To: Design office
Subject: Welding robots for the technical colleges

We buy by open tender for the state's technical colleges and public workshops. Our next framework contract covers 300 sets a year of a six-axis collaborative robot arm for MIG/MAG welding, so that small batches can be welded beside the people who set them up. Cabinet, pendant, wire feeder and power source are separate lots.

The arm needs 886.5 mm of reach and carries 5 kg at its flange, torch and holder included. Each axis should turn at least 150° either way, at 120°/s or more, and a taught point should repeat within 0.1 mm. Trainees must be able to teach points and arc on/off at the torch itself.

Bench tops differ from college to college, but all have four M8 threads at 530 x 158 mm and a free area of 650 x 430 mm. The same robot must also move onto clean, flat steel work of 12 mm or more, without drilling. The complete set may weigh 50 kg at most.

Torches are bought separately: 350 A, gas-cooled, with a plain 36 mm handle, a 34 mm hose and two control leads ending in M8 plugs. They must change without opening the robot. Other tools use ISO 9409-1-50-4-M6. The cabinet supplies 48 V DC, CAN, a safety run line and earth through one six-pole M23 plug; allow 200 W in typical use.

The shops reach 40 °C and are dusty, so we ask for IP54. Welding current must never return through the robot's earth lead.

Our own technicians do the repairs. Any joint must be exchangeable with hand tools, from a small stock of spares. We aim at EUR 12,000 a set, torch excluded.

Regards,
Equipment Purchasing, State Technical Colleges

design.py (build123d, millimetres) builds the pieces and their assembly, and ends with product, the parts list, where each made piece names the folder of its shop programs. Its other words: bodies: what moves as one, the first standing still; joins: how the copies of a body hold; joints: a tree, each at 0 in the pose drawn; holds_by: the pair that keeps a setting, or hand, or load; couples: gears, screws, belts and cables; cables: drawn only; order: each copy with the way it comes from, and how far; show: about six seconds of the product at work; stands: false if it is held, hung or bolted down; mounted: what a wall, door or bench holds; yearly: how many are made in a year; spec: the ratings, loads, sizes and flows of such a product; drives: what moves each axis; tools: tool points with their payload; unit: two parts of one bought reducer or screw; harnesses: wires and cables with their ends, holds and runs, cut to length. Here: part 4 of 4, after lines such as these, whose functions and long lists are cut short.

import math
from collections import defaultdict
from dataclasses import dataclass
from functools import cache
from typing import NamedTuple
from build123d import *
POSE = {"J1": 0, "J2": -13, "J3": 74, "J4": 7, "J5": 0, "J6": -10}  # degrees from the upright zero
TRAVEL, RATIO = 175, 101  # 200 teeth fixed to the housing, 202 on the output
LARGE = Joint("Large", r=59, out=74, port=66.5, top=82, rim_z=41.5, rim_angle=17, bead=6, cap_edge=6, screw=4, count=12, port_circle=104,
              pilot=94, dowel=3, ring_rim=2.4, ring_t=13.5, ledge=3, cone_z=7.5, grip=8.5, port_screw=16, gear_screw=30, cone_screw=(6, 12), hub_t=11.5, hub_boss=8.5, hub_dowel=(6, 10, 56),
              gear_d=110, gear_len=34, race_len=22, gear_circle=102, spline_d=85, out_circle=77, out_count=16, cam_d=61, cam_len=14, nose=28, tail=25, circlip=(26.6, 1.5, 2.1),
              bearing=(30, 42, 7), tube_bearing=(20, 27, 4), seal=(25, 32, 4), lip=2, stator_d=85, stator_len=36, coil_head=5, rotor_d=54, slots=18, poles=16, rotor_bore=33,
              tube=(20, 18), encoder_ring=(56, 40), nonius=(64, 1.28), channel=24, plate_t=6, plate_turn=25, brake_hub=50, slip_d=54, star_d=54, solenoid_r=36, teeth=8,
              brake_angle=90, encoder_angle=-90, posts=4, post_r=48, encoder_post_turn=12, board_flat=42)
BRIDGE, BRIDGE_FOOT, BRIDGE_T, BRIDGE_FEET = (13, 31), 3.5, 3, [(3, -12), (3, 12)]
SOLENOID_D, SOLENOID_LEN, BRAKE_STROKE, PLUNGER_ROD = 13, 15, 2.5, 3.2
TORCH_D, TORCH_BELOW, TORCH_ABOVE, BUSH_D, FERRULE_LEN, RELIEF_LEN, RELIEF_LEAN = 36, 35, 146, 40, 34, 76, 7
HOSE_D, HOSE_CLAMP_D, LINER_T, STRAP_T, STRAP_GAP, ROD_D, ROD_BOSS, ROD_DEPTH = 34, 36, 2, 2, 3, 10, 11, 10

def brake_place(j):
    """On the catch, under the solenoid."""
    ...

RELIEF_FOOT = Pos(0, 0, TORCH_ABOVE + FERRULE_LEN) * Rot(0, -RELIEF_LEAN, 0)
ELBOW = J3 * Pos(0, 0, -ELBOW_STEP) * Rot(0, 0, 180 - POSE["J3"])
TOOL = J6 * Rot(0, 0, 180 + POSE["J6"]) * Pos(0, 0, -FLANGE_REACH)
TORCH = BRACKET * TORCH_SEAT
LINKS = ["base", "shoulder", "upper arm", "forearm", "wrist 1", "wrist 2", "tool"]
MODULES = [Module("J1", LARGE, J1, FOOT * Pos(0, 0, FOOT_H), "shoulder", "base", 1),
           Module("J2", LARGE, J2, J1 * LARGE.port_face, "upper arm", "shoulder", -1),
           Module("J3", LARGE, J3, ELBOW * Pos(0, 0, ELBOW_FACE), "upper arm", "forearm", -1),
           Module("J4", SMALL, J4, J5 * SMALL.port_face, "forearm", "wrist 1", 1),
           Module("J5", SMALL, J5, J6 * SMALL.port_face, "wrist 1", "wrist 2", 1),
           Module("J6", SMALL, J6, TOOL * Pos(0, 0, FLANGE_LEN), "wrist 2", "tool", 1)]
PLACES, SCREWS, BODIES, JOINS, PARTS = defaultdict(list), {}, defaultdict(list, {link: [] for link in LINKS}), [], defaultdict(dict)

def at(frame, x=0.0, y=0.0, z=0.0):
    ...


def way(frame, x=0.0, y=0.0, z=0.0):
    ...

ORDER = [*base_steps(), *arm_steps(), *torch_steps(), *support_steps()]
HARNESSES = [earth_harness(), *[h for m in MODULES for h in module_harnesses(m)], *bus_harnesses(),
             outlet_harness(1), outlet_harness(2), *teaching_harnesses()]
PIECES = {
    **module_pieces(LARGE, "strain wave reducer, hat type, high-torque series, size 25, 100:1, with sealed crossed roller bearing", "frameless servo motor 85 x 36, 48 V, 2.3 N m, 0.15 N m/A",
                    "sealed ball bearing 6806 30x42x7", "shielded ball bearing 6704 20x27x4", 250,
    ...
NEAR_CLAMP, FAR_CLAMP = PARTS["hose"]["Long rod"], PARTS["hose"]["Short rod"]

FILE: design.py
WELDING_HOSE = [["tool", at(TORCH * RELIEF_FOOT, z=RELIEF_LEN), way(TORCH * RELIEF_FOOT, z=1)],
                ["tool", at(TORCH, -87, 13, 327), way(TORCH, -1, 0.1, 0.08)], ["forearm", at(ELBOW, 428, 230, 38), way(ELBOW, -84, 48, -26)],
                ["forearm", at(NEAR_CLAMP), way(ELBOW, -1)], ["forearm", at(ELBOW, 212, 218, -25), way(ELBOW, -1, -0.7, -0.25)],
                ["forearm", at(FAR_CLAMP), way(ELBOW, -1, -0.2)], ["forearm", at(ELBOW, -85, 27, -40), way(ELBOW, -1, -1)]]

WELD = [(0.9, (-20, -5, 15, 10, -25, 40)), (0.8, (-35.1, -15.2, 34, 1.8, -1.4, -2.9)), (0.4, (-35.1, -16.2, 46.3, -9.5, -1.4, -2.9)),
        (0.55, (0.8, -36.7, 52.5, 5.4, 1.7, 2.3)), (0.55, (34.1, -43.1, 53.3, 10.4, -1.7, -1.9)), (0.55, (52.7, -35.6, 53.8, 0.1, -6, -9.7)),
        (0.55, (65.8, -19.3, 49.9, -14, -7.2, -15.6)), (0.55, (89.8, -26.9, 51.8, -7, -6.1, -11.5)), (0.55, (116.4, -27, 51.4, -5.7, -5.2, -9.5)),
        (0.55, (142.7, -17.9, 47, -8.3, -0.8, -1.5)), (0.4, (142.7, -16.8, 34.7, 2.9, -0.8, -1.5))]

product = {
    "name": "Welding cobot",
    "yearly": 300,
    "pieces": PIECES,
    "bodies": dict(BODIES),
    "joins": JOINS,
    # The ranges are the modules' own. Near the ends of J2 to J4 the arm can reach the bench, the base or itself: the cabinet's controller must stop it first, by a collision model.
    "joints": [
        *[{"name": m.name, "type": "hinge", "on": on, "moves": moves, "at": at(m.frame, z=m.size.z_wall - m.size.race_len / 2), "axis": way(m.frame, z=m.sense),
           "range": [-TRAVEL - POSE[m.name], TRAVEL - POSE[m.name]]} for m, on, moves in zip(MODULES, LINKS, LINKS[1:])],
        *[{"name": m.name + " rotor", "type": "hinge", "on": m.housing, "moves": m.name + " rotor", "at": at(m.frame), "axis": way(m.frame, z=m.sense)} for m in MODULES],
        *[{"name": m.name + " brake", "type": "slide", "on": m.housing, "moves": m.name + " brake pin", "at": at(m.frame * brake_place(m.size), z=BRIDGE_FOOT + BRIDGE_T),
           "axis": way(m.frame, z=1), "range": [0, BRAKE_STROKE], "holds_by": [PARTS[m.name]["plunger"], PARTS[m.name]["solenoid"]]} for m in MODULES],
    ],
    "couples": [{"follows": m.name + " rotor", "drive": m.name, "ratio": RATIO if m.output_moves else -RATIO, "unit": True,
                 "between": [PARTS[m.name]["wave generator"], PARTS[m.name]["circular spline" if m.output_moves else "flexspline"]]} for m in MODULES],
    # The gears bear 140 and 14 N m on average and 204 and 36 N m repeatedly. At full speed the motors give 40 V back, and need 43 V under rated load.
    "drives": [{"joint": m.name, "by": [PARTS[m.name]["stator"], PARTS[m.name]["rotor"]], "brake": True,
                **({"rated": 100, "peak": 100, "speed": 150} if m.name == "J1" else {"rated": 133, "peak": 200, "speed": 150} if m.size is LARGE else {"rated": 13.5, "peak": 34, "speed": 180})} for m in MODULES],
    # The 5 kg include the 2.1 kg of torch, bracket and spacer. At the flange, 5 kg in all ask 122 N m of J2 and 9 N m of J4; the torch set alone asks 99 and 8.4 N m.
    "tools": [{"on": "Tool flange-1", "at": at(TOOL), "payload_kg": 5}],
    # Rails: 48 V, 4 A in typical use and 15 A for seconds, comes from the cabinet, which has the 10 A slow fuse and, on the arm's side of its
    #   contactors, the braking resistor. It enters at the base socket and passes from drive board to drive board. The board of J3 feeds the wrist
    #   through a 5 A fuse: 4.5 A with its three axes and the tool at their ratings. Behind a 0.5 A fuse each drive board steps down to 12 V for its
    #   gate drivers and on to 5 V, 0.2 A for its encoders and the 3.3 V regulator, which loses 0.15 W; the tool board makes 24 V, 0.8 A for its sockets.
    #   The run line, 48 V, 0.25 A, comes from the cabinet's safety relay through a 0.5 A fuse, on pin 3 of the CAN plugs. Nothing in the arm can feed it.
    # Motors: three half bridges with Kelvin shunts and amplifiers, socket J5; 12 A rated and 18 A peak on J2 and J3, 8.8 A at most on J1, 1.5 A and 3.6 A on J4 to J6, at 75 % in the gear.
    #   At 12 A a large board loses 3.6 W; through its heat spreader it stays near 75 deg C in a 40 deg C shop.
    # Brakes: from the run line through a low-side switch, socket J7, 42 mA. Encoders: 20 bits (large) and 19 bits (small) by SPI, socket J6.
    # Commands: one CAN pair, ended with 120 ohms on the tool board.
    # Stop: the pendant's button makes the controller brake; 0.3 s later the safety relay opens the run line and both contactors, whatever the software does.
    #   Without the run line the brake pins spring in and each board's 12 V converter stops, so no gate is driven, even while the motors still feed the 48 V.
    # Teach keys: one 24 V input of the cabinet each. Joystick: 24 V, 20 mA and a CAN pair of its own. Both reach the cabinet by M8 plugs and the torch's two screened control leads.
    "cables": [{"d": HOSE_D, "finish": "#34342e fabric", "through": WELDING_HOSE}],
    "harnesses": HARNESSES,
    "order": ORDER,
    "show": [{"move": dict(zip(POSE, angles)), "seconds": seconds, "steady": 2 < k < len(WELD) - 1} for k, (seconds, angles) in enumerate(WELD)],
    "stands": False,
    "mounted": ["Steel plate-1", *PARTS["base"]["bench screws"]],
    "spec": {"grams": 43500,
             "volts": 48, "watts": 200, "ip": 54, "mates": [["Tool flange-1", "PCD 50"]]},
}
